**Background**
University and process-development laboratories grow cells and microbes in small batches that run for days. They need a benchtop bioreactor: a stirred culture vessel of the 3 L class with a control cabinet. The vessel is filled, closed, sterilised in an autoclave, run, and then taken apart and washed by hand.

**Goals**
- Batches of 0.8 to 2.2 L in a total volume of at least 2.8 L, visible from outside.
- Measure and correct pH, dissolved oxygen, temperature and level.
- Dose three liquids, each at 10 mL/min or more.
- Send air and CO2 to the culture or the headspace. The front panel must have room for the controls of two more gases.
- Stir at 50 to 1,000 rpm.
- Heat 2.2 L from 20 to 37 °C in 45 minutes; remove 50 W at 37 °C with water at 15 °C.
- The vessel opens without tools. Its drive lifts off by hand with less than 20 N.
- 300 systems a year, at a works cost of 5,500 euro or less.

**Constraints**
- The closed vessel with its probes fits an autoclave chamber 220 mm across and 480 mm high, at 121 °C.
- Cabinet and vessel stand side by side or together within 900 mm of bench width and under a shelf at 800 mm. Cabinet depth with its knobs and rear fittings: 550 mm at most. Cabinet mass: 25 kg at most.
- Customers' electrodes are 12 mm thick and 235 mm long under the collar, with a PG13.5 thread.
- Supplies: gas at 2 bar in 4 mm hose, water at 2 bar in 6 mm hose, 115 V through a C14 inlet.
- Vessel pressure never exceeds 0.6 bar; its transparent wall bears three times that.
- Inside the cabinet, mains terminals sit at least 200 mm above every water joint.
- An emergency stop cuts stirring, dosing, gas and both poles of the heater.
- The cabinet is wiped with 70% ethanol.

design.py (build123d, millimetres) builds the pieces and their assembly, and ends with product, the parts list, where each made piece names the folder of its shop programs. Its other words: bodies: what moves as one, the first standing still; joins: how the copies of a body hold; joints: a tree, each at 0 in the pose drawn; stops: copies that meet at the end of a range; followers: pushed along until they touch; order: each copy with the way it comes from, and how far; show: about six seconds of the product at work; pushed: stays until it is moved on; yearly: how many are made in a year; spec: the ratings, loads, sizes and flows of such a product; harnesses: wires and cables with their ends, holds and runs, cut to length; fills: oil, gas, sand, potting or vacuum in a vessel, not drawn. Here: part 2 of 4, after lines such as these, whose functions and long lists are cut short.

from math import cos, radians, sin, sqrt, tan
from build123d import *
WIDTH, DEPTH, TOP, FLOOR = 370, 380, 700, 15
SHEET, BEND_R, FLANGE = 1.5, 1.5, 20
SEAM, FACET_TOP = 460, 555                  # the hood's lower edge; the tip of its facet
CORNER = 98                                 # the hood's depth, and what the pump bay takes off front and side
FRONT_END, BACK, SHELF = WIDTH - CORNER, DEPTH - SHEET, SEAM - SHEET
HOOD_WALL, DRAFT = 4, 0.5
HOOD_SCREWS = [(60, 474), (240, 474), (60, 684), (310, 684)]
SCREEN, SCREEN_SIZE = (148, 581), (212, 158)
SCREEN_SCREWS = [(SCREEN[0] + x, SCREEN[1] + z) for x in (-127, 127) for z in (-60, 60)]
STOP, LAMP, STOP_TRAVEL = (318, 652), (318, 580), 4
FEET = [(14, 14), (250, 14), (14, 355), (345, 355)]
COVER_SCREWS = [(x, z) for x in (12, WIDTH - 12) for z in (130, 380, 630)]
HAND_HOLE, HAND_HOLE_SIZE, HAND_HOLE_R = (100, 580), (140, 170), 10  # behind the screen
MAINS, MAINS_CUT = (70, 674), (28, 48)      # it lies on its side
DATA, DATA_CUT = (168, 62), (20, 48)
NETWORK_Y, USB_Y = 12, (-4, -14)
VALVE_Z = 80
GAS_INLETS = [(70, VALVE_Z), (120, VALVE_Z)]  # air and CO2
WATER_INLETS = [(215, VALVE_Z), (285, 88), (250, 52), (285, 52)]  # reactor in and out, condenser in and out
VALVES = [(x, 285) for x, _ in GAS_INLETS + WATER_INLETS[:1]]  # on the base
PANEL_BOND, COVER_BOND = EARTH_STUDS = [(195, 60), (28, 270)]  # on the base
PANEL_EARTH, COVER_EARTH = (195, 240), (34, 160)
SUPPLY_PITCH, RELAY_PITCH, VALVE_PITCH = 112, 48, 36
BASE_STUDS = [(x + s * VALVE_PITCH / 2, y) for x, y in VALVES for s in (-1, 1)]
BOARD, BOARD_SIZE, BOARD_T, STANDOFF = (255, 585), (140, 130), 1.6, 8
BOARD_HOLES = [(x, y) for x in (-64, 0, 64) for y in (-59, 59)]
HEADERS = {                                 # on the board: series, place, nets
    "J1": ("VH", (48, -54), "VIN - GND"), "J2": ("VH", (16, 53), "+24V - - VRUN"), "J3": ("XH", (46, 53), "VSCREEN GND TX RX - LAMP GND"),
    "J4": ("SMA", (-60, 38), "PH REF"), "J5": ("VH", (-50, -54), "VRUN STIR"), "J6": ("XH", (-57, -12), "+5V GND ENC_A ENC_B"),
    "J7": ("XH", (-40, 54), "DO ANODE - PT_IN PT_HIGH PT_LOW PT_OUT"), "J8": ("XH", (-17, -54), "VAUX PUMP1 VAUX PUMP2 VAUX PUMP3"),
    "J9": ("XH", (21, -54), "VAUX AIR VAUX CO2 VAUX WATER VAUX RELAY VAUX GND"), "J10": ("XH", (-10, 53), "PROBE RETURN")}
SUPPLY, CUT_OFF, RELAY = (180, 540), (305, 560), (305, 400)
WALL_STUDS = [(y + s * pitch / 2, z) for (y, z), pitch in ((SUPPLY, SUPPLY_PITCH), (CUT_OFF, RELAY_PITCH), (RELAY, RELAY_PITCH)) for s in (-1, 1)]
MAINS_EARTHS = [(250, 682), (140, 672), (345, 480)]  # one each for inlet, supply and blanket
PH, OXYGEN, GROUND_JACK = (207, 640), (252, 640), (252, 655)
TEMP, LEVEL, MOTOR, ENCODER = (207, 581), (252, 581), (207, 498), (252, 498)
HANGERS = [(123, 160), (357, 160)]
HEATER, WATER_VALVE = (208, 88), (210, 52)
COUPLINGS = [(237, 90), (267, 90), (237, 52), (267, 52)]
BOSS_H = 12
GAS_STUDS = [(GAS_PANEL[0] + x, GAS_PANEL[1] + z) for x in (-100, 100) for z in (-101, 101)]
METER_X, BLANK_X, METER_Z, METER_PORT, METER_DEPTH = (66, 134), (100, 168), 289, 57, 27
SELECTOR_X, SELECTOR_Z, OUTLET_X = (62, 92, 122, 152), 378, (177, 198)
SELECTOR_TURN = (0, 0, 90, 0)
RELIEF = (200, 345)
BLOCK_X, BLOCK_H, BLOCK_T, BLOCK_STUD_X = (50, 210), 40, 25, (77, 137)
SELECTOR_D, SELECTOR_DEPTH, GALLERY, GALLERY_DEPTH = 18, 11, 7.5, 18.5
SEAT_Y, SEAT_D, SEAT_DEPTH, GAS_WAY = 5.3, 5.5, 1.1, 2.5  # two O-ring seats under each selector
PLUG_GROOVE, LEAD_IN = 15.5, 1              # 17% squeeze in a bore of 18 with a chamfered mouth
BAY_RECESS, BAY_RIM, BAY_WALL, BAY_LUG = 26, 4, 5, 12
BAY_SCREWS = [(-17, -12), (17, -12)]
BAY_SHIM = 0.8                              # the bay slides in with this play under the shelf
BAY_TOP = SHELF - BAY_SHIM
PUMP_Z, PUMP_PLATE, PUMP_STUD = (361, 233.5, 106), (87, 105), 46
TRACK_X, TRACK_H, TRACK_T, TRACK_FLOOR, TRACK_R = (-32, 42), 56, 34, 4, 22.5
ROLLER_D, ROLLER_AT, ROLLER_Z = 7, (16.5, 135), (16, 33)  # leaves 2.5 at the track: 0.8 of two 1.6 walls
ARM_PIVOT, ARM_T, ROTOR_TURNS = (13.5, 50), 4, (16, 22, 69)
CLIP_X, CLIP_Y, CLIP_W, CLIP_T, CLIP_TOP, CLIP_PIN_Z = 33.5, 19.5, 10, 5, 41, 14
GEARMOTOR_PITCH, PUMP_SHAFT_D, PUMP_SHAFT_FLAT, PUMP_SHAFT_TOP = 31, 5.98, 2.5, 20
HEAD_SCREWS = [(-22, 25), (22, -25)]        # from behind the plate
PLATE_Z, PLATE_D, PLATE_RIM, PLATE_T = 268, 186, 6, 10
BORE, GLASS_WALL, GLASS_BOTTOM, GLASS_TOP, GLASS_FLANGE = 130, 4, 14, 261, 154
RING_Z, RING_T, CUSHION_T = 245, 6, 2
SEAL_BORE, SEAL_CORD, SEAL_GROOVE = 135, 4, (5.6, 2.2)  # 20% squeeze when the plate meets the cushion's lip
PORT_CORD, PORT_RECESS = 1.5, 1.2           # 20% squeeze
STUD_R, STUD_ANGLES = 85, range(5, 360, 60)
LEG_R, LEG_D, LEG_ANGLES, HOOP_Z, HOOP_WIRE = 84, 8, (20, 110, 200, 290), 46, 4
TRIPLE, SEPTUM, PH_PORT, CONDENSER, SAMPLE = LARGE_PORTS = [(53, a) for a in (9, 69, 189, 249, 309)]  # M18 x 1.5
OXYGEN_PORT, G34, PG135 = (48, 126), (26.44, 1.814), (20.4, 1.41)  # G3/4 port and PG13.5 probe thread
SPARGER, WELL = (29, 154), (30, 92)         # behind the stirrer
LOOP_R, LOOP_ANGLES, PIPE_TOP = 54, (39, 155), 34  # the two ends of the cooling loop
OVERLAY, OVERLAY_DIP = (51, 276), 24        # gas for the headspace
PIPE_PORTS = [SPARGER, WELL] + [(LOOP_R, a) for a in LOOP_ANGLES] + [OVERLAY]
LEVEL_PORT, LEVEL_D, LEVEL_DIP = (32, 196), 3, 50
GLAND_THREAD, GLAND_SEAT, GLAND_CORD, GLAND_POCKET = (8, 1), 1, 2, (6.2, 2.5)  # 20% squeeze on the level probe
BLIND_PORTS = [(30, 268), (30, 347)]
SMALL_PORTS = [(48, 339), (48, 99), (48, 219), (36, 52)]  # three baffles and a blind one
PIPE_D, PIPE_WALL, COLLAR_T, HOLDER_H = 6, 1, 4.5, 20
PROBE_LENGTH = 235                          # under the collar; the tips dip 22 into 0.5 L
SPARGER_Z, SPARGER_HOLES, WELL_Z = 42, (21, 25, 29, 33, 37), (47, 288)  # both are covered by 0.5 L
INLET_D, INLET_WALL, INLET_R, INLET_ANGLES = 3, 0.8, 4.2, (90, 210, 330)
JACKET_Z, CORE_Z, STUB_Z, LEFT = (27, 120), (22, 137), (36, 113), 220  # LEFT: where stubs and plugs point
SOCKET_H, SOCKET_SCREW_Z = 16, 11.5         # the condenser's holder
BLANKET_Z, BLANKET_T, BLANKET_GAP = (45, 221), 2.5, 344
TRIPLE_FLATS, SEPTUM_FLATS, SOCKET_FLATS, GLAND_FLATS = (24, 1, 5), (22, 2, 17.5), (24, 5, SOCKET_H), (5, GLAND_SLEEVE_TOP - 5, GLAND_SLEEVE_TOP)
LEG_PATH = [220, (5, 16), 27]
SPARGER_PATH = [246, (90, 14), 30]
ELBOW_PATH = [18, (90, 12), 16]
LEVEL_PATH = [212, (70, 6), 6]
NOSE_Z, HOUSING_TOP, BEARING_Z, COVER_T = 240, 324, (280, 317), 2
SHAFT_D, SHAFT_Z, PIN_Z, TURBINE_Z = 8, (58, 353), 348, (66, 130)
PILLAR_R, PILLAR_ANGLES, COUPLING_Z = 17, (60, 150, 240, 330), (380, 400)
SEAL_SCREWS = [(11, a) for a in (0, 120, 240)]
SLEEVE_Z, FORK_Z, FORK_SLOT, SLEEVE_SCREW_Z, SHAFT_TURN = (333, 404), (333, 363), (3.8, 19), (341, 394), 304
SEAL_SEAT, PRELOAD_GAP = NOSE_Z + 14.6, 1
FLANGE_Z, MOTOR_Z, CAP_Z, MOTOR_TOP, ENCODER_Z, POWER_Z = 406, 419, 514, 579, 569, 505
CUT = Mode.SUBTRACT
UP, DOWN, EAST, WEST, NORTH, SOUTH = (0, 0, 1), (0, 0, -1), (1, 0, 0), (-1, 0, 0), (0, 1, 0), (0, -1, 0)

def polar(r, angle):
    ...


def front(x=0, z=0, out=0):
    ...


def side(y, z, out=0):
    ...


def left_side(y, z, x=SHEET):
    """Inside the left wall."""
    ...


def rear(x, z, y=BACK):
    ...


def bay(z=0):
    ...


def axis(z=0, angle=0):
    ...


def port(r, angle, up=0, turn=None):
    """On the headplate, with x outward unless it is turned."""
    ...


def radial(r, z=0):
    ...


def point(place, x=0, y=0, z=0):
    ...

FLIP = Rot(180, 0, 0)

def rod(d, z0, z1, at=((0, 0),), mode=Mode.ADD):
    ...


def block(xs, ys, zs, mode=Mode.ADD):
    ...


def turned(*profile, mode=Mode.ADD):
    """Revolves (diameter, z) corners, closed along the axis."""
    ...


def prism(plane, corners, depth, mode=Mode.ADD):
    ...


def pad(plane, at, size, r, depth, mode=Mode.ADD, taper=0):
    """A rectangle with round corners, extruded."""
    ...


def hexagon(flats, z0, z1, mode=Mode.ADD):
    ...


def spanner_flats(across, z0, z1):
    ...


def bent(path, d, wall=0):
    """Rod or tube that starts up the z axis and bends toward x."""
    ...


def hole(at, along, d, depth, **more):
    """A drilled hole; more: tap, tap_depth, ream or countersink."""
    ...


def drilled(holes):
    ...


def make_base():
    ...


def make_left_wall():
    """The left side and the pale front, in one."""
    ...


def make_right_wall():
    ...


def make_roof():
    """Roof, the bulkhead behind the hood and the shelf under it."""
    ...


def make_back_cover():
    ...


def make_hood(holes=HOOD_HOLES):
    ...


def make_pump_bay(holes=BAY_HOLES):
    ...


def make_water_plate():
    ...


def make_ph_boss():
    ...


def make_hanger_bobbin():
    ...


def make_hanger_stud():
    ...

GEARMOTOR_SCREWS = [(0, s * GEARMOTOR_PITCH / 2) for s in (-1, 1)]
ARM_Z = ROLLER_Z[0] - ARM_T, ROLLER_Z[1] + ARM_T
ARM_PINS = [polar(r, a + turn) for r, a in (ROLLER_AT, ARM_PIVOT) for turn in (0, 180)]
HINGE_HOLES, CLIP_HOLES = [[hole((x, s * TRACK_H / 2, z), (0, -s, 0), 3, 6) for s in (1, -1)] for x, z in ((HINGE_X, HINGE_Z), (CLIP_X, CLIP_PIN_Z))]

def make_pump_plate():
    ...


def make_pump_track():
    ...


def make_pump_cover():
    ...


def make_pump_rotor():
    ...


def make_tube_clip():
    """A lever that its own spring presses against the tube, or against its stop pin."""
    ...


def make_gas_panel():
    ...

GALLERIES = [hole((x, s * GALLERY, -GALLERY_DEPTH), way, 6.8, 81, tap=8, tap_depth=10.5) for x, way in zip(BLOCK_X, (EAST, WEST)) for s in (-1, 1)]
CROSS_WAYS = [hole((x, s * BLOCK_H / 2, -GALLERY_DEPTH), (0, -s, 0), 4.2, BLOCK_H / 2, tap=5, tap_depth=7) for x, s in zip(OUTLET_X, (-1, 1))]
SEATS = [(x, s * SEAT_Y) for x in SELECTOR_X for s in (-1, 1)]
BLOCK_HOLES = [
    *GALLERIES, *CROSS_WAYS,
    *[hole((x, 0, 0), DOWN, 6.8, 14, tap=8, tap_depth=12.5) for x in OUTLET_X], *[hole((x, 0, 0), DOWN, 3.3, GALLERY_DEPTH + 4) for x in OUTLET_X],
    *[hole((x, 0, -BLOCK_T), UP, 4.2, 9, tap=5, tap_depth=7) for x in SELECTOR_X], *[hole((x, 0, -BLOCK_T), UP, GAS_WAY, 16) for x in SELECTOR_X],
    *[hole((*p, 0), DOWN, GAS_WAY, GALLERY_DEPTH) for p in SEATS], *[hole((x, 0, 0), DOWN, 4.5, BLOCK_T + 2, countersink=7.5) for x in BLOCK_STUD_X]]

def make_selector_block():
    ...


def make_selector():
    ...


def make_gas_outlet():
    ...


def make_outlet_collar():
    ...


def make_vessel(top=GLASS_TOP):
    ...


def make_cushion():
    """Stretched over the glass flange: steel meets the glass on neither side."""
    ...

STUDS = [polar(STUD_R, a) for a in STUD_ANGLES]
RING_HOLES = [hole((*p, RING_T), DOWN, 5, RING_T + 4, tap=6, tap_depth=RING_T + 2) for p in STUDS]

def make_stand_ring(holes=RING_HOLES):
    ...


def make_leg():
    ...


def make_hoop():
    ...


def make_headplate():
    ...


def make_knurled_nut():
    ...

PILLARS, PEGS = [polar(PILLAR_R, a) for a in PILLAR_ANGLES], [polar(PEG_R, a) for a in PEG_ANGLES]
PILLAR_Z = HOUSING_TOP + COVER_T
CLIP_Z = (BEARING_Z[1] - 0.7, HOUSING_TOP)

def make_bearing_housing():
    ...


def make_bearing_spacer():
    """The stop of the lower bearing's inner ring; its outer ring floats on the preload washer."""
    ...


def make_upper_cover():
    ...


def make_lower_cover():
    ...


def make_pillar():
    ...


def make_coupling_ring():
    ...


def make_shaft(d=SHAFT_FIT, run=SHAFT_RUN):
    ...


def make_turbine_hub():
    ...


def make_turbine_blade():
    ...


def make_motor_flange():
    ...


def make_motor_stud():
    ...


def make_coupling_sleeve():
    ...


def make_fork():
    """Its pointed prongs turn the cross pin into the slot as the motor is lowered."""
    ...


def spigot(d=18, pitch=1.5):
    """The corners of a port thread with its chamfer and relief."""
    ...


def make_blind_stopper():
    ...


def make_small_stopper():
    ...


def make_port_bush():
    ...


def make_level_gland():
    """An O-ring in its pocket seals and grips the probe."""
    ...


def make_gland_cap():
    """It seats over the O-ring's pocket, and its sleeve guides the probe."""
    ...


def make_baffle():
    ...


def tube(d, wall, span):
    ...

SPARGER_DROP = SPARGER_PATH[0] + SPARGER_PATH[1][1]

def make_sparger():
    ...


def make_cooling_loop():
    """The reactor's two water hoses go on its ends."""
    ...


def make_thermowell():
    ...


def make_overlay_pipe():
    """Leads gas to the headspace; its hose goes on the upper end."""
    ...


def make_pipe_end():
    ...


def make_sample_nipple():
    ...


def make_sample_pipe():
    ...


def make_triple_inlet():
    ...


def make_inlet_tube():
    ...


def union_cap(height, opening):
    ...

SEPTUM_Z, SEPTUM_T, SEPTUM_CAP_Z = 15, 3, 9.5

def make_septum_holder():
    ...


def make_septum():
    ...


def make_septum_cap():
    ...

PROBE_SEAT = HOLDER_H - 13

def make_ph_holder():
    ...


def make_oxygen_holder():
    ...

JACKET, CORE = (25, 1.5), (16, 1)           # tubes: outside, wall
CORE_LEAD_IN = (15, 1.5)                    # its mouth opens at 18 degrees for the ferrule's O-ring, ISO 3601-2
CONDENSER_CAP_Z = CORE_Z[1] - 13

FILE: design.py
SOCKET_HOLES = [hole((13.5, 0, SOCKET_SCREW_Z), WEST, 3.3, 9, tap=4, tap_depth=7)]


def make_condenser_holder():
    """Screws into the port; the condenser, whose stubs can't swing past the stirrer, plugs into it."""
    with BuildPart() as holder:
        turned(*spigot(), (27, 0), (27, 5), (25, 5), (25, 6.5), (27, 6.5), (27, SOCKET_H - 0.5), (26, SOCKET_H))
        turned((12, -PLATE_T), (12, 2), (18, 2), (18, 6.5), (19, 8), (19, SOCKET_H), mode=CUT)  # the O-ring passes the screw hole untouched
        spanner_flats(*SOCKET_FLATS)
        drilled(SOCKET_HOLES)
    return holder.part


def make_condenser_foot():
    top, plug, neck, low, high = JACKET_Z[0], 17.9, 18.9, SOCKET_SCREW_Z - 2.1, SOCKET_SCREW_Z + 2.1
    with BuildPart() as foot:
        turned((17, 2.3), (plug, 2.8), (plug, 4), (PLUG_GROOVE, 4), (PLUG_GROOVE, 6), (plug, 6), (plug, 8), (neck, 8), (neck, low), (17, low), (17, high), (neck, high),
               (neck, SOCKET_H), (25, SOCKET_H), (25, SOCKET_H + 1), (27, SOCKET_H + 1), (27, top - 1), (25, top), (21.75, top), (21.75, top + 3))
        turned((12, 0), (12, CORE_Z[0]), (CORE[0] + 0.1, CORE_Z[0]), (CORE[0] + 0.1, top + 3), mode=CUT)
    return foot.part


def make_condenser_core():
    with BuildPart() as core:
        add(tube(*CORE, CORE_Z))
        turned((CORE[0] - 2 * CORE[1], CORE_Z[1] - CORE_LEAD_IN[1]), (CORE_LEAD_IN[0], CORE_Z[1]), mode=CUT)
    return core.part


JACKET_HOLES = [hole((JACKET[0] / 2, 0, z), WEST, 5.1, 5) for z in STUB_Z]


def make_condenser_jacket():
    with BuildPart() as jacket:
        add(tube(*JACKET, JACKET_Z))
        drilled(JACKET_HOLES)
    return jacket.part


def make_condenser_head():
    low, top = JACKET_Z[1], CORE_Z[1]
    with BuildPart() as head:
        turned((21.75, low - 3), (21.75, low), (25, low), (25, low + 3.5), (20.4, low + 3.5), (20.4, low + 5.5), (22, low + 5.5), (22, top - 5), (20.4, top - 4.2), (20.4, top))
        rod(CORE[0] + 0.1, low - 3, top, mode=CUT)
    return head.part


def make_water_stub():
    with BuildPart() as stub:  # barbs for hose of 5 mm bore, which is clamped behind them
        turned((5, 0), (5, 19), (5.8, 19), (5.8, 20), (4.6, 25))
        for z in (13, 16):
            rod(5.8, z, z + 1)
        rod(3.2, 0, 25, mode=CUT)
    return stub.part


def make_exhaust_ferrule():
    with BuildPart() as ferrule:
        turned((13, -9), (13.75, -8), (13.75, -6), (11.6, -6), (11.6, -4), (13.75, -4), (13.75, 0), (20, 0), (20, 3), (17, 3), (17, 6), (16, 6.5))
        rod(PIPE_D + 0.1, -9, 7, mode=CUT)
    return ferrule.part


def make_exhaust_elbow():
    with BuildPart() as pipe:
        bent(ELBOW_PATH, PIPE_D, PIPE_WALL)
    return pipe.part


def make_condenser_cap():
    return union_cap(18, 17.5)


# ---- Standard parts ----
def make_cap_screw(d, length, head):
    with BuildPart() as screw:
        turned((d, -length), (d, 0), (head, 0), (head, d))
        hexagon(0.8 * d, 0.4 * d, d, CUT)
    return screw.part


def make_pan_screw(d, length, head, high):
    with BuildPart() as screw:
        turned((d, -length), (d, 0), (head, 0), (head, high / 2), (0.6 * head, high))
        for turn in (0, 90):
            with Locations((0, 0, high)):
                Box(0.5 * head, 0.8, high, rotation=(0, 0, turn), mode=CUT)
    return screw.part


def make_countersunk_screw(d, length):
    with BuildPart() as screw:
        turned((d, -length), (d, -0.62 * d), (2.24 * d, 0))
        hexagon(2.5, -2, 0, CUT)
    return screw.part


def make_set_screw(d, length):
    with BuildPart() as screw:
        rod(d, -length, 0)
        hexagon(d / 2, -1.5, 0, CUT)
    return screw.part


def make_nut(d, flats, high):
    with BuildPart() as nut:
        hexagon(flats, 0, high)
        turned((flats, 0), (1.2 * flats, 0.06 * flats), (1.2 * flats, high - 0.06 * flats), (flats, high), mode=Mode.INTERSECT)
        rod(d, 0, high, mode=CUT)
    return nut.part


def make_o_ring(bore, cord=PORT_CORD):
    with BuildPart() as ring:
        Torus((bore + cord) / 2, cord / 2)
    return ring.part


def make_round(start, *steps, bore=0, flats=None, cup=None):
    """A bought round part from (diameter, end) steps; flats: (across, from, to); cup: (diameter, from, to)."""
    with BuildPart() as part:
        for d, end in steps:
            rod(d, start, end)
            start = end
        if flats:
            hexagon(*flats)
        if cup:
            rod(*cup, mode=CUT)
        if bore:
            rod(bore, -100, 100, mode=CUT)
    return part.part


def make_bearing_outer():
    with BuildPart() as ring:
        rod(22, 0, 7)
        turned((18.5, 0), (18.5, 0.3), (12.7, 0.3), (12.7, 2.5), (11.2, 2.5), (11.2, 4.5), (12.7, 4.5), (12.7, 6.7), (18.5, 6.7), (18.5, 7), mode=CUT)
    return ring.part


def make_bearing_inner():
    return make_round(0, (12.5, 2.5), (11, 4.5), (12.5, 7), bore=SHAFT_D)


def make_leg_cap():
    """Its sole lies flat on the bench."""
    with BuildPart() as cap:
        turned((9, -10), (11, -3), (11, 8))
        split(bisect_by=Plane(LEG_TIP.inverse() * Pos(0, 0, RING_Z + RING_T)), keep=Keep.BOTTOM)
        fillet(cap.faces().sort_by(Axis.Z)[-1].edges(), 2)
        rod(LEG_D - 0.4, -10, 0, mode=CUT)
    return cap.part


def make_edge_guard():
    def outline(grow, z, depth, mode=Mode.ADD):
        pad(Plane.XY.offset(z), HAND_HOLE, [s + 2 * grow for s in HAND_HOLE_SIZE], HAND_HOLE_R + grow, depth, mode)

    with BuildPart() as guard:
        outline(0, 0, -SHEET)
        outline(4, -0.1, 1.2)
        outline(4, 0.1 - SHEET, -1.2)
        outline(-1.2, 2, -6, CUT)
    return guard.part


# ---- Bought units ----
def make_touchscreen():
    with BuildPart() as screen:
        pad(Plane.XY.offset(-HOOD_WALL), SCREEN, (236, 180), 3, -36)
        for _, z in SCREEN_SCREWS[:2]:
            pad(Plane.XY.offset(-18), (SCREEN[0], z), (266, 14), 2, -2)
        rod(4, -20, -18, SCREEN_SCREWS, CUT)
    return screen.part


def make_stop_button():
    with BuildPart() as button:
        rod(28, 22, 37)
        fillet(button.edges().sort_by(Axis.Z)[-1], 3)
        rod(2, 22, 33, [polar(14.5, a) for a in range(0, 360, 30)], CUT)
        rod(20, 12, 22)
    return button.part


def make_lamp():
    with BuildPart() as lens:
        rod(6, 2, 4.5)
        fillet(lens.edges().sort_by(Axis.Z)[-1], 2)
    return lens.part


def make_rotameter():
    with BuildPart() as frame:
        pad(Plane.XY, (0, 0), (32, 139), 1, METER_DEPTH)
        block((-11, 11), (-42, 36), (8, METER_DEPTH), CUT)
        ports = [(0, -METER_PORT), (0, METER_PORT)]
        rod(10, -16, 0, ports)
        rod(2.5, -16, 17, ports, CUT)
        drilled([hole((0, -METER_PORT, 17), NORTH, 2.5, 2 * METER_PORT)])
        drilled([hole((s * 16, y, z), (-s, 0, 0), 4.5, 0.6) for s in (-1, 1) for y in (-64, 64) for z in (5, 22)])
    return frame.part


def make_rotameter_glass():
    """The tapered tube behind its shield, with the scale."""
    with BuildPart() as glass:
        pad(Plane.XY.offset(METER_DEPTH), (0, -3), (30, 98), 2, 3)
        block((-5, 5), (-42, 36), (12, METER_DEPTH))
        with Locations((0, -3, 17)):
            Cone(1.5, 2.5, 78, rotation=(-90, 0, 0), mode=CUT)
        with Locations((0, -3, METER_DEPTH + 3)), GridLocations(0, 6.5, 1, 11):
            Box(8, 0.5, 0.6, mode=CUT)
        rod(5.5, METER_DEPTH, METER_DEPTH + 4.5, [(x, y) for x in (-9, 9) for y in (-47, 41)])
    return glass.part


def make_needle_knob():
    with BuildPart() as knob:
        turned((5, 18), (5, 28), (16, 28), (16, 44), (13, 46))
        rod(1.4, 28, 44, [polar(8.2, a) for a in range(0, 360, 20)], CUT)
    return knob.part


def make_valve_stem():
    with BuildPart() as stem:
        turned((11, 6), (11, 15), (9, 16))
        hexagon(4, 12, 16, CUT)
    return stem.part


def make_gearmotor():
    with BuildPart() as motor:
        turned((33, -58), (33, -28), (37, -28), (37, -SHEET), (12, -SHEET), (12, -0.2))
        rod(6.1, -10, 0, mode=CUT)
        rod(3, -8, 0, GEARMOTOR_SCREWS, CUT)
    return motor.part


def make_gearmotor_shaft(d=PUMP_SHAFT_D):
    with BuildPart() as shaft:
        rod(d, -10, PUMP_SHAFT_TOP)
        block((-d, d), (PUMP_SHAFT_FLAT, d), (TRACK_FLOOR, PUMP_SHAFT_TOP), CUT)
    return shaft.part


def make_footed(size, pitch, bore=0):
    """A boxed unit with two fixing ears."""
    with BuildPart() as unit:
        pad(Plane.XY, (0, 0), size[:2], 2, size[2])
        pad(Plane.XY, (0, 0), (pitch + 11, 20), 2, 2)
        rod(4.5, 0, 2, [(-pitch / 2, 0), (pitch / 2, 0)], CUT)
        if bore:
            drilled([hole((0, -size[1] / 2, VALVE_Z - DECK), NORTH, bore, size[1])])
    return unit.part


def snap_in(width, height):
    pad(Plane.XY, (0, 0), (width - 0.5, height - 0.5), 1, -24)
    pad(Plane.XY, (0, 0), (width + 4, height + 4), 2, 2.5)
    barb, root = width / 2 + 0.5, width / 2 - 0.3
    prism(Plane.XZ.offset(-6), [(-barb, -SHEET), (-barb, -3), (-root, -8), (root, -8), (barb, -3), (barb, -SHEET)], 12)


def make_data_ports():
    with BuildPart() as ports:
        snap_in(*DATA_CUT)
        for y, size in [(NETWORK_Y, (11.9, 8.5))] + [(y, (12.5, 5.1)) for y in USB_Y]:  # RJ45 and two USB-A
            pad(Plane.XY.offset(2.5), (0, y), size, 0.3, -12, CUT)
    return ports.part


def make_mains_inlet():
    with BuildPart() as inlet:  # IEC 60320 C14
        snap_in(*MAINS_CUT)
        pad(Plane.XY.offset(2.5), (0, -13), (24.5, 16.5), 2, -18, CUT)
        for x, y, top in ((-7, -15, -3), (7, -15, -3), (0, -11, 0)):
            block((x - 1, x + 1), (y - 2, y + 2), (-16, top))
        block((-9, 9), (9, 21), (0, 6))
    return inlet.part


def make_motor():
    """Its x axis is the way that the two sockets point."""
    with BuildPart() as motor:
        turned((21.9, MOTOR_Z - 2), (21.9, MOTOR_Z), (54, MOTOR_Z), (54, 486.6), (53, 487), (54, 487.4), (54, CAP_Z), (58, CAP_Z), (58, MOTOR_TOP - 1.5), (55, MOTOR_TOP))
        rod(8.1, MOTOR_Z - 2, MOTOR_Z + 20, mode=CUT)
        rod(4, MOTOR_Z, MOTOR_Z + 10, [polar(PILLAR_R, a - LEFT) for a in PILLAR_ANGLES], CUT)
        for z, face in ((ENCODER_Z, 30), (POWER_Z, 34)):
            pad(Plane.YZ.offset(20), (0, z - 1), (21, 21), 2, face - 20)
            with Locations(radial(face + 4, z)):
                Cylinder(8, 8)
        for turn in (52, 232):  # slotted brush caps
            with Locations(Rot(0, 0, turn) * radial(27, 496)):
                Cylinder(5.5, 12)
                with Locations((0, 0, 6)):
                    Box(12, 1.2, 2.4, rotation=(0, 0, -40), mode=CUT)
        for turn in (25, 145, 265):  # the encoder cap's screws
            with Locations(Rot(0, 0, turn) * radial(28.5, CAP_Z + 3.5)):
                Cylinder(2, 2.5)
    return motor.part


def make_bnc_socket(behind, length):
    with BuildPart() as socket:
        add(make_round(-behind, (10, 0), (13, 2.5), (9.6, length)))
        with Locations((0, 0, length - 4)):
            Cylinder(1, 12, rotation=(90, 0, 0))  # bayonet pins
        rod(8, length - 8, length, mode=CUT)
    return socket.part


def make_bnc_plug():
    with BuildPart() as plug:
        add(make_round(0, (14.5, 11), (11, 19), cup=(9.7, 0, 8)))
        rod(12.6, 3, 5, mode=CUT)
        block((-6.2, 6.2), (-1.2, 1.2), (0, 4), CUT)
    return plug.part


def make_ferrite():
    with BuildPart() as ferrite:
        Box(15, 15, 25)
        chamfer(ferrite.edges(), 2)
        rod(4, -13, 13, mode=CUT)
    return ferrite.part


def make_tie_mount():
    with BuildPart() as mount:
        pad(Plane.XY, (0, 0), (19, 19), 2, 1.5)
        block((-3, 3), (-4, 4), (0, 5))
        block((-3, 3), (-2, 2), (1.5, 3.5), CUT)
    return mount.part


def make_round_plug():
    with BuildPart() as plug:
        add(make_round(0, (18.5, 9), (16.5, 12), (18.5, 17), (16.5, 20), (17.5, 42), cup=(16, 0, 6)))
        rod(1, 0, 17, [polar(9.4, a) for a in range(0, 360, 20)], CUT)
    return plug.part


def make_power_plug():
    with BuildPart() as plug:
        add(make_round(0, (21, 11), (17, 14), (19, 16), (17, 18), (20, 23), (19, 34), (14, 41), cup=(16, 0, 6)))
        pad(Plane.XY.offset(36), (0, 0), (23, 10), 2, 5)
    return plug.part


def make_level_rod():
    with BuildPart() as probe:
        bent(LEVEL_PATH, LEVEL_D)
    return probe.part


def make_coupling_latch():
    with BuildPart() as latch:
        pad(Plane.XZ.offset(-11), (0, 10), (11, 11), 3, 0.8)
        block((-2.5, 2.5), (0, 11), (14.7, 15.5))
        rod(17, 0, 16, mode=CUT)
    return latch.part


def make_hose_band(bore, width, head):
    """A tie or clamp round a hose, with its head."""
    with BuildPart() as clamp:
        rod(bore + 2, 0, width)
        block((-head / 2, head / 2), (0, bore / 2 + head), (0, width))
        rod(bore, 0, width, mode=CUT)
    return clamp.part


def band(inner, thick, span, start, arc):
    with BuildSketch(Plane.XZ.rotated((0, 0, start)), mode=Mode.PRIVATE) as section, Locations((inner, span[0])):
        Rectangle(thick, span[1] - span[0], align=Align.MIN)
    revolve(section.sketch, Axis.Z, arc)


def make_blanket():
    with BuildPart() as blanket:
        band(BORE / 2 + GLASS_WALL - 0.1, BLANKET_T, BLANKET_Z, BLANKET_GAP + 4, 352)
        for angle, z, size, r in ((313, 145, (30, 130), 2), (250, BLANKET_Z[0], (20, 76), 9)):
            pad(Plane.YZ.rotated((0, 0, angle)), (0, z), size, r, BORE, CUT)
        pad(Plane.YZ.rotated((0, 0, 135)).offset(70), (0, 70), (22, 30), 3, 8)  # where the lead leaves
    return blanket.part


def make_blanket_closure():
    with BuildPart() as strip:
        band(BORE / 2 + GLASS_WALL, 1.5, BLANKET_Z, BLANKET_GAP - 4, 8)
    return strip.part


def make_control_board():
    with BuildPart() as board:
        Box(*BOARD_SIZE, BOARD_T, align=(Align.CENTER, Align.CENTER, Align.MIN))
        rod(3.2, 0, BOARD_T, BOARD_HOLES, CUT)
    return board.part


# ---- Where things stand ----
PUMPS = [bay(z) for z in PUMP_Z]
ROTORS = [pump * Rot(0, 0, turn) for pump, turn in zip(PUMPS, ROTOR_TURNS)]
ROLLERS = [rotor * Pos(*p) for rotor in ROTORS for p in ARM_PINS[:2]]
CLIPS = [pump * Pos(CLIP_X, 0) * Rot(0, 0, turn) * Pos(0, CLIP_Y, TRACK_FLOOR) for pump in PUMPS for turn in (0, 180)]
METERS = [front(x, METER_Z, SHEET) for x in METER_X]
NEEDLES = [meter * Pos(0, METER_PORT, METER_DEPTH) for meter in METERS]
MANIFOLD = front(0, SELECTOR_Z)
PCB = rear(*BOARD, CORNER + STANDOFF)
DECK = FLOOR + SHEET
STUD_SEATS = [front(*p, -SHEET) * FLIP for p in GAS_STUDS] + [pump * Pos(0, s * PUMP_STUD, -BAY_WALL) * FLIP for pump in PUMPS for s in (-1, 1)]
BONDS = [Pos(*PANEL_BOND, DECK), Pos(*COVER_BOND, DECK), rear(*PANEL_EARTH, 0.8), front(*COVER_EARTH, -BACK)] + [left_side(*p) for p in MAINS_EARTHS]
LEGS = [axis(RING_Z + RING_T, a) * Pos(LEG_R, 0) * FLIP for a in LEG_ANGLES]
LEG_TIP = Pos(LEG_PATH[1][1], 0, LEG_PATH[0]) * Rot(0, LEG_PATH[1][0], 0) * Pos(-LEG_PATH[1][1], 0, LEG_PATH[2])
DRIVE, MOTOR_AT = axis(0, SHAFT_TURN), axis(0, LEFT)
COOLER = port(*CONDENSER, turn=LEFT)
FERRULE = COOLER * Pos(0, 0, CORE_Z[1])
SPARGER_AT = port(*SPARGER, SPARGER_Z + SPARGER_DROP - PLATE_Z) * Rot(0, 180, 0)
LOOP_AT = port(LOOP_R, LOOP_ANGLES[0], PIPE_TOP, sum(LOOP_ANGLES) / 2 + 90) * FLIP
ROUND_PLUGS = [side(*p, 5) for p in (TEMP, MOTOR, ENCODER)] + [MOTOR_AT * radial(32, ENCODER_Z)]
POWER_PLUG = MOTOR_AT * radial(36, POWER_Z)
PROBES = [port(*p, HOLDER_H) for p in (PH_PORT, OXYGEN_PORT)]
FERRITE = Pos(453, TEMP[0], 563) * Rot(0, 140, 0)
TIE_MOUNTS = [rear(BOARD[0] - HEADERS[ref][1][0], 492, CORNER + SHEET) for ref in ("J1", "J9", "J8")] + \
    [left_side(215, 435) * Rot(0, 0, 90)] + [Pos(x, 80, SHELF) * FLIP * Rot(0, 0, -90) for x in (80, 210)] + \
    [side(165, z, -SHEET) * FLIP for z in (390, 280, 170)] + [left_side(262, 650) * Rot(0, 0, 90)]
HOSE_CLAMPS = [Location(Plane((x, y, 6), NORTH, EAST)) for x, y in ((105, 450), (18, 425))]  # on the condenser hoses' free ends
ABOVE, BELOW = -PORT_RECESS / 2, PORT_RECESS / 2 - PLATE_T  # the port O-rings

if __name__ == "__main__":
    def copies(part, places):
        return [place * part for place in places]

    def mouths(holes):
        return [MANIFOLD * Location(Plane(h["at"], z_dir=h["along"])) * FLIP for h in holes]

    def pump_pins(holes):
        return copies(make_round(0, (holes[0]["d"], holes[0]["depth"])), [pump * Location(Plane(h["at"], z_dir=h["along"])) for pump in PUMPS for h in holes])

    def push_in():
        return make_round(-4, (5, 0), (9, 16), bore=2.5, flats=(10, 0, 6))

    def socket():
        return make_round(-12, (16, 11), flats=(20, 0, 3), cup=(12, 4, 11))

    def gland():
        return make_round(42, (12, 51), flats=(15, 42, 48))

    def probe():
        return make_round(-11 - PROBE_LENGTH, (12, -11), (18, -9), (PG135[0], 1), (16, 36), (12, 44), flats=(21, 1, 10))

    assembly = Compound(children=[
        Location() * make_base(),  # Base-1
        Location() * make_left_wall(),  # Left wall-1
        Location() * make_right_wall(),  # Right wall-1
        Location() * make_roof(),  # Roof-1
        front(out=-CORNER) * make_edge_guard(),  # Edge guard-1
        front(out=-DEPTH) * make_back_cover(),  # Back cover-1
        *copies(make_round(-0.9, (5.4, 0), (7.9, 2), bore=4), [front(*p, SHEET - BACK) for p in COVER_SCREWS]),  # Clinch nut
        *copies(make_pan_screw(4, 6, 8, 3.1), [rear(*p, DEPTH) for p in COVER_SCREWS]),  # Cover screw
        *copies(make_round(2, (22, FLOOR), (6, FLOOR + 9)), [Pos(*p) for p in FEET]),  # Foot
        *copies(make_round(0, (19, 2)), [Pos(*p) for p in FEET]),  # Foot sole
        *copies(make_round(0, (4, 10)), [Pos(*p, FLOOR) for p in BASE_STUDS] + [left_side(*p, 0) for p in WALL_STUDS]),  # Stud
        *copies(make_round(0, (4, 12)), [Pos(*p, FLOOR) for p in EARTH_STUDS] + [front(*COVER_EARTH, -DEPTH)] + [left_side(*p, 0) for p in MAINS_EARTHS]),  # Earth stud
        *copies(make_round(0, (8, 0.8), bore=4.3), BONDS),  # Earth lock washer
        *copies(make_round(0, (5.5, 0.8), (4, 10)), [front(*p) * FLIP for p in GAS_STUDS]
                + [pump * Pos(0, s * PUMP_STUD, -SHEET) * FLIP for pump in PUMPS for s in (-1, 1)] + [front(*PANEL_EARTH) * FLIP]),  # Weld stud
        *copies(make_round(0, (12, 1.6), bore=4.3), STUD_SEATS),  # Washer
        *copies(make_nut(4, 7, 3.2), [Pos(*p, DECK + 2) for p in BASE_STUDS] + [left_side(*p, SHEET + 2) for p in WALL_STUDS] + [seat * Pos(0, 0, 1.6) for seat in STUD_SEATS]
                + [front(x, SELECTOR_Z, -BLOCK_T) * FLIP for x in BLOCK_STUD_X] + [side(*GROUND_JACK, -SHEET) * FLIP]
                + [bond * Pos(0, 0, 1.6) for bond in BONDS]),  # Nut M4
        *copies(make_nut(6, 10, 5.2), [Pos(*p, DECK) for p in FEET] + [side(*p, -SHEET) * FLIP for p in HANGERS] + [port(*p) for p in SMALL_PORTS]),  # Nut M6
        *copies(make_nut(10, 16, 5), [side(*p, -SHEET) * FLIP for p in [PH, OXYGEN, WATER_VALVE] + COUPLINGS]
                + [front(*p, SHEET - BACK) for p in GAS_INLETS] + [front(*RELIEF) * FLIP]
                + [front(x, METER_Z + s * METER_PORT) * FLIP for x in METER_X for s in (-1, 1)] + [port(*p) for p in BLIND_PORTS + [SPARGER]]),  # Thin nut
        *copies(make_nut(14, 21, 7), [front(*p, SHEET - BACK) for p in WATER_INLETS]),  # Union nut
        *copies(make_nut(16, 19, 4), [side(*p, -SHEET) * FLIP for p in (TEMP, MOTOR, ENCODER, LEVEL, HEATER)] + [front(*STOP, -HOOD_WALL) * FLIP]),  # Panel nut
        *copies(make_pan_screw(3.5, 13, 6.6, 2.9), [rear(*p, CORNER + SHEET) for p in HOOD_SCREWS] + [rear(*p, 20) for p in SCREEN_SCREWS]
                + [bay(y) * Pos(x, 0, z) * Rot(tilt, 0, 0) for y, tilt in ((FLOOR, 90), (SEAM, -90)) for x, z in BAY_SCREWS]),  # Tapping screw

        front() * make_hood(),  # Hood-1
        front() * make_touchscreen(),  # Touchscreen-1
        front(*STOP) * make_round(-32, (15, -14), (16, 0), (43, 1.5), (25, 14), cup=(20.2, 12 - STOP_TRAVEL, 14)),  # Stop switch-1
        front(*STOP) * make_stop_button(),  # Stop button-1
        front(*LAMP) * make_round(-18, (8, 0), (10, 2)),  # Lamp bezel-1
        front(*LAMP) * make_lamp(),  # Lamp-1
        front(*LAMP, -HOOD_WALL) * FLIP * make_nut(8, 13, 4),  # Lamp nut-1

        bay() * make_pump_bay(),  # Pump bay-1
        *copies(make_round(0, (9, BAY_SHIM), bore=4.3), [Pos(point(bay(BAY_TOP), x, 0, z)) for x, z in BAY_SCREWS]),  # Bay shim
        *copies(make_pump_plate(), PUMPS),  # Pump plate
        *copies(make_pump_track(), PUMPS),  # Pump track
        *copies(make_gearmotor(), PUMPS),  # Gearmotor
        *copies(make_gearmotor_shaft(), ROTORS),  # Gearmotor shaft
        *copies(make_pan_screw(3, 6, 5.6, 2.4), [pump * Pos(*p) for pump in PUMPS for p in GEARMOTOR_SCREWS]
                + [pump * Pos(*p, -SHEET) * FLIP for pump in PUMPS for p in HEAD_SCREWS]),  # Pump screw
        *copies(make_pump_rotor(), ROTORS),  # Pump rotor
        *copies(make_round(ROLLER_Z[0] + 0.1, (ROLLER_D, ROLLER_Z[1] - 0.1), bore=2.6), ROLLERS),  # Roller
        *copies(make_round(ARM_Z[0], (2.5, ARM_Z[1])), [rotor * Pos(*p) for rotor in ROTORS for p in ARM_PINS]),  # Roller pin
        *copies(make_tube_clip(), CLIPS),  # Tube clip
        *pump_pins(CLIP_HOLES),  # Clip pin
        *copies(make_pump_cover(), PUMPS),  # Pump cover
        *pump_pins(HINGE_HOLES),  # Hinge pin

        front() * make_gas_panel(),  # Gas panel-1
        MANIFOLD * make_selector_block(),  # Selector block-1
        *copies(make_round(0, (5.5, 0.8), (4, 30)), [front(x, SELECTOR_Z) * FLIP for x in BLOCK_STUD_X]),  # Block stud
        *copies(make_set_screw(8, 8), mouths(GALLERIES)),  # Gallery plug
        *copies(make_set_screw(5, 5), [front(x, SELECTOR_Z, -BLOCK_T) * FLIP for x in SELECTOR_X[1:3]]),  # Inlet plug
        *copies(push_in(), [front(x, SELECTOR_Z, -BLOCK_T) * FLIP for x in SELECTOR_X[::3]]),  # Non-return fitting
        mouths(CROSS_WAYS)[0] * push_in(),  # Push-in fitting-1
        mouths(CROSS_WAYS)[1] * make_round(-5, (5, 0), (9, 18), flats=(10, 0, 6), cup=(2.5, -5, 4)),  # Sparger relief-1
        *copies(make_selector(), [front(x, SELECTOR_Z) * Rot(0, 0, turn) for x, turn in zip(SELECTOR_X, SELECTOR_TURN)]),  # Selector
        *copies(make_o_ring(PLUG_GROOVE), [front(x, SELECTOR_Z, -3) for x in SELECTOR_X] + [COOLER * Pos(0, 0, 5)]),  # Plug O-ring
        *copies(make_o_ring(GAS_WAY), [MANIFOLD * Pos(*p, -SELECTOR_DEPTH - SEAT_DEPTH / 2) for p in SEATS]),  # Seat O-ring
        *copies(make_gas_outlet(), [front(x, SELECTOR_Z, SHEET) for x in OUTLET_X]),  # Gas outlet
        *copies(make_outlet_collar(), [front(x, SELECTOR_Z, SHEET) for x in OUTLET_X]),  # Outlet collar
        *copies(make_rotameter(), METERS),  # Rotameter
        *copies(make_rotameter_glass(), METERS),  # Rotameter glass
        *copies(make_round(0, (12, 14), (14, 26), flats=(15, 0, 8), cup=(5, 15, 26)), NEEDLES),  # Needle valve
        *copies(make_needle_knob(), NEEDLES),  # Needle knob
        *copies(make_round(-4, (11, -SHEET), (10.3, 0), (16, 1), cup=(8.5, -4, 0)), [front(x, METER_Z + s * METER_PORT, SHEET) for x in BLANK_X for s in (-1, 1)]),  # Blanking cap
        front(*RELIEF, SHEET) * make_round(-22, (8.5, -12), (10, 0), (19, 12), (9, 19), (5, 26), cup=(2.5, 4, 26)),  # Relief valve-1

        side(*PH) * make_ph_boss(),  # pH boss-1
        side(*PH, BOSS_H) * make_bnc_socket(22, 14),  # pH socket-1
        side(*PH, BOSS_H + 6) * make_bnc_plug(),  # BNC plug-1
        side(*PH, BOSS_H + 6) * make_round(19, (10, 32), (8, 50)),  # BNC boot-1
        side(*OXYGEN) * make_bnc_socket(10, 13),  # Oxygen socket-1
        side(*GROUND_JACK) * make_round(-8, (4, 0), (7, 4), cup=(2, -4, 4)),  # Ground jack-1
        side(*TEMP) * socket(),  # Temperature socket-1
        side(*MOTOR) * socket(),  # Motor socket-1
        side(*ENCODER) * socket(),  # Encoder socket-1
        side(*LEVEL) * socket(),  # Level socket-1
        FERRITE * make_ferrite(),  # Ferrite-1
        ROUND_PLUGS[0] * make_round_plug(),  # Temperature plug-1
        ROUND_PLUGS[0] * gland(),  # Temperature gland-1
        ROUND_PLUGS[1] * make_round_plug(),  # Motor plug-1
        ROUND_PLUGS[1] * gland(),  # Motor gland-1
        *copies(make_round_plug(), ROUND_PLUGS[2:]),  # Encoder plug
        *copies(gland(), ROUND_PLUGS[2:]),  # Encoder gland
        *copies(make_hanger_bobbin(), [side(*p) for p in HANGERS]),  # Hanger bobbin
        *copies(make_hanger_stud(), [side(*p) for p in HANGERS]),  # Hanger stud
        side(0, 0) * make_water_plate(),  # Water plate-1
        side(*HEATER, SHEET) * make_round(-14, (16, 0), (21, 7), (18, 15), flats=(22, 0, 7)),  # Blanket socket-1
        side(*HEATER, SHEET + 8) * make_round(0, (23, 9), cup=(18, 0, 7)),  # Blanket plug ring-1
        side(*HEATER, SHEET + 8) * make_round(9, (22, 22), (25, 55), (21, 66), (23, 80), (14, 86)),  # Blanket plug-1
        side(*WATER_VALVE, SHEET) * make_round(-24, (9, -12), (10, 0), (18, 11), cup=(11, 3, 11)),  # Water valve-1
        side(*WATER_VALVE, SHEET) * make_valve_stem(),  # Water valve stem-1
        *copies(make_round(-18, (8, -10), (10, 0), (17, 16), flats=(17, 0, 4), bore=4, cup=(8, 4, 16)), [side(*p, SHEET) for p in COUPLINGS]),  # Water coupling
        *copies(make_round(4, (8, 16), (14, 30), (11, 36), bore=4), [side(*p, SHEET) for p in COUPLINGS]),  # Hose insert
        *copies(make_coupling_latch(), [side(*p, SHEET) for p in COUPLINGS]),  # Coupling latch
        *copies(make_hose_band(11, 4, 4), [side(*p, SHEET + 32) for p in COUPLINGS]),  # Hose tie
        *copies(make_hose_band(10, 9, 6), HOSE_CLAMPS),  # Hose clamp
        *copies(make_round(-16, (10, 0), (11, 14), flats=(14, 0, 4), bore=3), [rear(*p) for p in GAS_INLETS]),  # Bulkhead union
        *copies(make_round(-16, (14, 0), (13, 16), flats=(17, 0, 4), bore=4), [rear(*p) for p in WATER_INLETS]),  # Water union

        rear(*MAINS) * Rot(0, 0, 90) * make_mains_inlet(),  # Mains inlet-1
        rear(*DATA) * make_data_ports(),  # Data ports-1
        left_side(*SUPPLY) * make_footed((97, 159, 30), SUPPLY_PITCH),  # Power supply-1
        left_side(*CUT_OFF) * make_footed((35, 45, 36), RELAY_PITCH),  # Cut-off relay-1
        left_side(*RELAY) * make_footed((35, 45, 24), RELAY_PITCH),  # Heater relay-1
        *copies(make_footed((22, 40, 75), VALVE_PITCH, bore=2.5), [Pos(*p, DECK) for p in VALVES[:2]]),  # Solenoid valve
        Pos(*VALVES[2], DECK) * make_footed((22, 40, 75), VALVE_PITCH, bore=4),  # Cooling valve-1
        *copies(make_round(0, (4.2, STANDOFF), bore=3), [PCB * Pos(*p, -STANDOFF) for p in BOARD_HOLES]),  # Standoff
        *copies(make_tie_mount(), TIE_MOUNTS),  # Tie mount
        PCB * make_control_board(),  # Control board-1
        *copies(make_pan_screw(3, 6, 5.6, 2.4), [PCB * Pos(*p, BOARD_T) for p in BOARD_HOLES]),  # Board screw

        axis(RING_Z) * make_stand_ring(),  # Stand ring-1
        *copies(make_leg(), LEGS),  # Leg
        *copies(make_leg_cap(), [leg * LEG_TIP for leg in LEGS]),  # Leg cap
        axis(HOOP_Z) * make_hoop(),  # Hoop-1
        *copies(make_round(-38, (6, 0)), [axis(RING_Z + 38) * Pos(*p) for p in STUDS]),  # Stand stud
        axis(RING_Z + RING_T) * make_cushion(),  # Cushion-1
        axis() * make_vessel(),  # Vessel-1
        axis() * make_blanket(),  # Blanket-1
        axis() * make_blanket_closure(),  # Blanket closure-1
        axis(PLATE_Z) * make_headplate(),  # Headplate-1
        axis((GLASS_TOP + PLATE_Z - PLATE_RIM + SEAL_GROOVE[1]) / 2) * make_o_ring(SEAL_BORE, SEAL_CORD),  # Main O-ring-1
        *copies(make_knurled_nut(), [port(STUD_R, a) for a in STUD_ANGLES]),  # Knurled nut

        axis() * make_bearing_housing(),  # Bearing housing-1
        port(0, 0, ABOVE) * make_o_ring(30),  # Housing O-ring-1
        *copies(make_bearing_outer(), [axis(z) for z in BEARING_Z]),  # Bearing outer
        *copies(make_bearing_inner(), [axis(z) for z in BEARING_Z]),  # Bearing inner
        axis() * make_bearing_spacer(),  # Bearing spacer-1
        axis(BEARING_Z[0] - PRELOAD_GAP) * make_round(0, (21.7, PRELOAD_GAP), bore=17.5),  # Preload washer-1
        *copies(make_round(0, (12, 0.7), bore=6) - Pos(5, 0) * Box(10, 5.3, 2), [axis(z) for z in CLIP_Z]),  # Shaft clip
        *copies(make_round(0, (16.2, 7), bore=SHAFT_D - 0.4, cup=(12, 0, 5)), [axis(SEAL_SEAT - z) for z in (14, 7)]),  # Lip seal
        axis(NOSE_Z) * make_lower_cover(),  # Lower cover-1
        *copies(make_cap_screw(2.5, 6, 4.5), [axis(NOSE_Z - COVER_T) * Pos(*polar(*p)) * FLIP for p in SEAL_SCREWS]),  # Seal screw
        axis(HOUSING_TOP) * make_upper_cover(),  # Upper cover-1
        *copies(make_pillar(), [axis(PILLAR_Z) * Pos(*p) for p in PILLARS]),  # Pillar
        axis() * make_coupling_ring(),  # Coupling ring-1
        *copies(make_cap_screw(4, 25, 7), [axis(COUPLING_Z[1]) * Pos(*p) for p in PILLARS]),  # Ring screw
        DRIVE * make_shaft(),  # Shaft-1
        DRIVE * Pos(0, 8, PIN_Z) * Rot(90, 0, 0) * make_round(0, (3.04, 16), bore=1.8),  # Cross pin-1
        *copies(make_turbine_hub(), [axis(z, SHAFT_TURN) for z in TURBINE_Z]),  # Turbine hub
        *copies(make_turbine_blade(), [axis(z, SHAFT_TURN + a) * Rot(90, 0, 0) for z in TURBINE_Z for a in range(30, 360, 60)]),  # Turbine blade
        *copies(make_set_screw(4, 4), [DRIVE * radial(8, z + 7) for z in TURBINE_Z]),  # Turbine screw

        MOTOR_AT * make_motor(),  # Motor-1
        DRIVE * make_round(386, (7.98, MOTOR_Z + 20)),  # Motor shaft-1
        axis() * make_motor_flange(),  # Motor flange-1
        *copies(make_countersunk_screw(4, 20), [axis(FLANGE_Z) * Pos(*p) * FLIP for p in PILLARS]),  # Flange screw
        *copies(make_motor_stud(), [axis(COUPLING_Z[1]) * Pos(*p) for p in PEGS]),  # Motor stud
        DRIVE * make_coupling_sleeve(),  # Coupling sleeve-1
        DRIVE * radial(11.99, SLEEVE_SCREW_Z[1]) * make_set_screw(4, 8),  # Sleeve screw-1
        DRIVE * make_fork(),  # Fork-1
        DRIVE * radial(12.5, SLEEVE_SCREW_Z[0]) * make_set_screw(4, 6),  # Fork screw-1
        POWER_PLUG * make_power_plug(),  # Power plug-1

        *copies(make_o_ring(18), [port(*p, ABOVE) for p in LARGE_PORTS]),  # Port O-ring
        port(*OXYGEN_PORT, ABOVE) * make_o_ring(26.5),  # Holder O-ring-1
        *copies(make_o_ring(10), [port(*p, BELOW) for p in PIPE_PORTS + BLIND_PORTS] + [port(*LEVEL_PORT, ABOVE)]),  # Bush O-ring
        *copies(make_o_ring(6), [port(*p, BELOW) for p in SMALL_PORTS]),  # Small O-ring
        *copies(make_port_bush(), [port(*p) for p in PIPE_PORTS]),  # Port bush
        *copies(make_blind_stopper(), [port(*p) for p in BLIND_PORTS]),  # Blind stopper
        *copies(make_small_stopper(), [port(*p) for p in SMALL_PORTS]),  # Small stopper
        *copies(make_nut(10, 16, 8.4), [port(*p) for p in [OVERLAY] + PIPE_PORTS[1:4]]),  # Port nut
        *copies(make_baffle(), [port(*p, -PLATE_T - COLLAR_T) * Rot(90, 0, 0) for p in SMALL_PORTS[:3]]),  # Baffle
        SPARGER_AT * make_sparger(),  # Sparger-1
        LOOP_AT * make_cooling_loop(),  # Cooling loop-1
        port(*WELL, -PLATE_Z) * make_thermowell(),  # Thermowell-1
        port(*OVERLAY) * make_overlay_pipe(),  # Overlay pipe-1
        *copies(make_pipe_end(), [SPARGER_AT * radial(SPARGER_PATH[1][1] + SPARGER_PATH[2], SPARGER_DROP) * FLIP, port(*WELL, WELL_Z[0] - PLATE_Z)]),  # Pipe end
        port(*WELL, -PLATE_Z) * make_round(WELL_Z[0] + 6, (3, WELL_Z[1]), (7, WELL_Z[1] + 14)),  # Temperature probe-1
        port(*LEVEL_PORT) * make_level_gland(),  # Level gland-1
        port(*LEVEL_PORT, GLAND_SEAT - GLAND_POCKET[1] / 2) * make_o_ring((LEVEL_D + GLAND_POCKET[0]) / 2 - GLAND_CORD, GLAND_CORD),  # Gland O-ring-1
        port(*LEVEL_PORT) * make_gland_cap(),  # Gland cap-1
        port(*LEVEL_PORT, -LEVEL_DIP) * Rot(0, 0, -90) * make_level_rod(),  # Level rod-1
        port(*SAMPLE) * make_sample_nipple(),  # Sample nipple-1
        port(*SAMPLE, SPARGER_Z - PLATE_Z) * make_sample_pipe(),  # Sample pipe-1
        port(*TRIPLE) * make_triple_inlet(),  # Triple inlet-1
        *copies(make_inlet_tube(), [port(*TRIPLE, -14) * Rot(0, 0, a) * Pos(INLET_R, 0) for a in INLET_ANGLES]),  # Inlet tube
        port(*SEPTUM) * make_septum_holder(),  # Septum holder-1
        port(*SEPTUM, SEPTUM_Z) * make_septum(),  # Septum-1
        port(*SEPTUM, SEPTUM_CAP_Z) * make_septum_cap(),  # Septum cap-1
        port(*PH_PORT) * make_ph_holder(),  # pH holder-1
        port(*OXYGEN_PORT) * make_oxygen_holder(),  # Oxygen holder-1
        *copies(make_o_ring(12, 2.5), [port(*p, PROBE_SEAT + 1) for p in (PH_PORT, OXYGEN_PORT)]),  # Probe O-ring
        PROBES[0] * probe(),  # pH probe-1
        PROBES[1] * probe(),  # Oxygen probe-1
        PROBES[0] * make_round(36, (16, 58), (9, 70), cup=(12, 36, 44)),  # Probe plug-1
        COOLER * make_condenser_holder(),  # Condenser holder-1
        COOLER * radial(13.5, SOCKET_SCREW_Z) * make_set_screw(4, 5),  # Condenser screw-1
        COOLER * make_condenser_foot(),  # Condenser foot-1
        COOLER * make_condenser_core(),  # Condenser core-1
        COOLER * make_condenser_jacket(),  # Condenser jacket-1
        COOLER * make_condenser_head(),  # Condenser head-1
        *copies(make_water_stub(), [COOLER * radial(10.8, z) for z in STUB_Z]),  # Water stub
        FERRULE * make_exhaust_ferrule(),  # Exhaust ferrule-1
        FERRULE * Pos(0, 0, -5) * make_o_ring(11.5),  # Ferrule O-ring-1
        FERRULE * Pos(0, 0, -9) * make_exhaust_elbow(),  # Exhaust elbow-1
        COOLER * Pos(0, 0, CONDENSER_CAP_Z) * make_condenser_cap(),  # Condenser cap-1
    ])


# ---- The product ----
def male(d, pitch, z0, z1, at=(0, 0)):
    return {"male": True, "d": d, "pitch": pitch, "from": [*at, z0], "to": [*at, z1]}


def female(*sizes, **at):
    return {**male(*sizes, **at), "male": False}


def tapped(holes):
    return [{"male": False, "d": h["tap"], "pitch": {2.5: 0.45, 3: 0.5, 4: 0.7, 5: 0.8, 6: 1, 8: 1.25}[h["tap"]], "from": h["at"],
             "to": tuple(Vector(h["at"]) + Vector(h["along"]) * h["tap_depth"])} for h in holes if "tap" in h]


def made(name, material, finish, *threads, **more):
    return {name: {"folder": name.lower().replace(" ", "_"), "material": material, "finish": finish, **({"threads": list(threads)} if threads else {}), **more}}


def steel(name, *threads):
    return made(name, "stainless steel 316L", "polished stainless steel", *threads)


def unit(what, material, finish, grams, *threads, **more):
    return {"bought": what, "material": material, "finish": finish, "grams": grams, **({"threads": list(threads)} if threads else {}), **more}


def a4(what):
    return {"bought": what, "material": "stainless steel 316", "finish": "stainless steel"}


def o_ring(size):
    return {"bought": f"ORING {size}", "material": "silicone", "finish": "#9c2a22 rubber"}


def n(name, first, last=None):
    """The copies 1 to first, or first to last."""
    return [f"{name}-{k}" for k in (range(first, last + 1) if last else range(1, first + 1))]


def put(names, way=UP, travel=30, **more):
    return {"put": [names] if isinstance(names, str) else names, **({} if "path" in more else {"from": way, "travel": travel}), **more}


def group(name, first, *steps, way=UP, travel=30):
    """Built aside on its first copy, then put in as one."""
    return [{"group": name, "steps": [{"put": [first] if isinstance(first, str) else first}, *steps]}, put("@" + name, way, travel)]


def outward(angle):
    return (*polar(1, angle), 0)


def each(names, others, kind):
    return [[a, b, kind] for a, b in zip(names, [others] * len(names) if isinstance(others, str) else others)]


PALE, TEAL, WHITE, BLACK, NICKEL = "#dcdcda paint", "#2b8a9c paint", "white plastic", "black plastic", "nickel"
M18 = male(18, 1.5, -PLATE_T, -3)
STOP_UNIT = "emergency stop switch 16 mm, latching, twist release, NC 24 V 6 A, 25 N"
LAMP_UNIT = "indicator lamp 8 mm, green LED 2 V 10 mA"
GEARMOTOR = "DC gearmotor 37 mm, 24 V 3 W, 20 rpm, 600 N mm, D-shaft 6 x 20"
PUMP_HEAD = "OEM peristaltic pumphead for tube of 1.6 wall, two sprung rollers, snap-shut cover, sprung tube clips 6 N"
ROTAMETER = "rotameter 65 mm scale with needle valve, packing 30 N mm"
WATER_NEEDLE = "needle valve for water with push-in ports, set by hex key"
STIRRER_MOTOR = "DC motor with encoder, 24 V 40 W, 1250 rpm, 200 N mm"
BLANKET = "silicone heating blanket 115 V 110 W with thermostat and thermal fuse, hook-and-loop closure"
FOOT = "instrument foot 22 x 15 with rubber sole and M6 stud"
WATER_COUPLING = "quick-release water coupling, latched, with shut-off valve"
ROUND_PLUG, BNC_PLUG, HEATER_PLUG = "M16 circular cable plug, {} poles", "BNC cable plug", "circular mains cable plug 2+PE, 250 V 10 A"
PLUGGED = ("Temperature", "Motor", "Encoder")

pieces = {
    **made("Base", "steel DC01", PALE), **made("Left wall", "steel DC01", PALE), **made("Right wall", "steel DC01", PALE),
    **made("Roof", "steel DC01", PALE), **made("Back cover", "steel DC01", PALE), **made("Water plate", "steel DC01", PALE),
    **made("Gas panel", "steel DC01", TEAL), **made("Pump plate", "steel DC01", TEAL),
    **made("Hood", "cast polyurethane", TEAL), **made("Pump bay", "cast polyurethane", TEAL),
    **made("Selector block", "aluminium 6061-T6", "aluminium", *tapped(BLOCK_HOLES)), **steel("Selector"),
    **steel("Gas outlet", male(8, 1.25, -12, -2), male(8, 1.25, 11, 20.5)), **made("Outlet collar", "acetal (POM)", WHITE, female(8, 1.25, 9, 20.5)),
    **made("pH boss", "acetal (POM)", WHITE), **made("Hanger bobbin", "acetal (POM)", WHITE), **steel("Hanger stud", male(6, 1, -9, 1)),
    **made("Control board", "FR4", "green"),
    **made("Vessel", "borosilicate glass 3.3", "clear"), **made("Cushion", "silicone", "#8e1f1c rubber"),
    **steel("Stand ring", *tapped(RING_HOLES)), **steel("Leg"), **steel("Hoop"), **steel("Knurled nut", female(6, 1, 5, 12)),
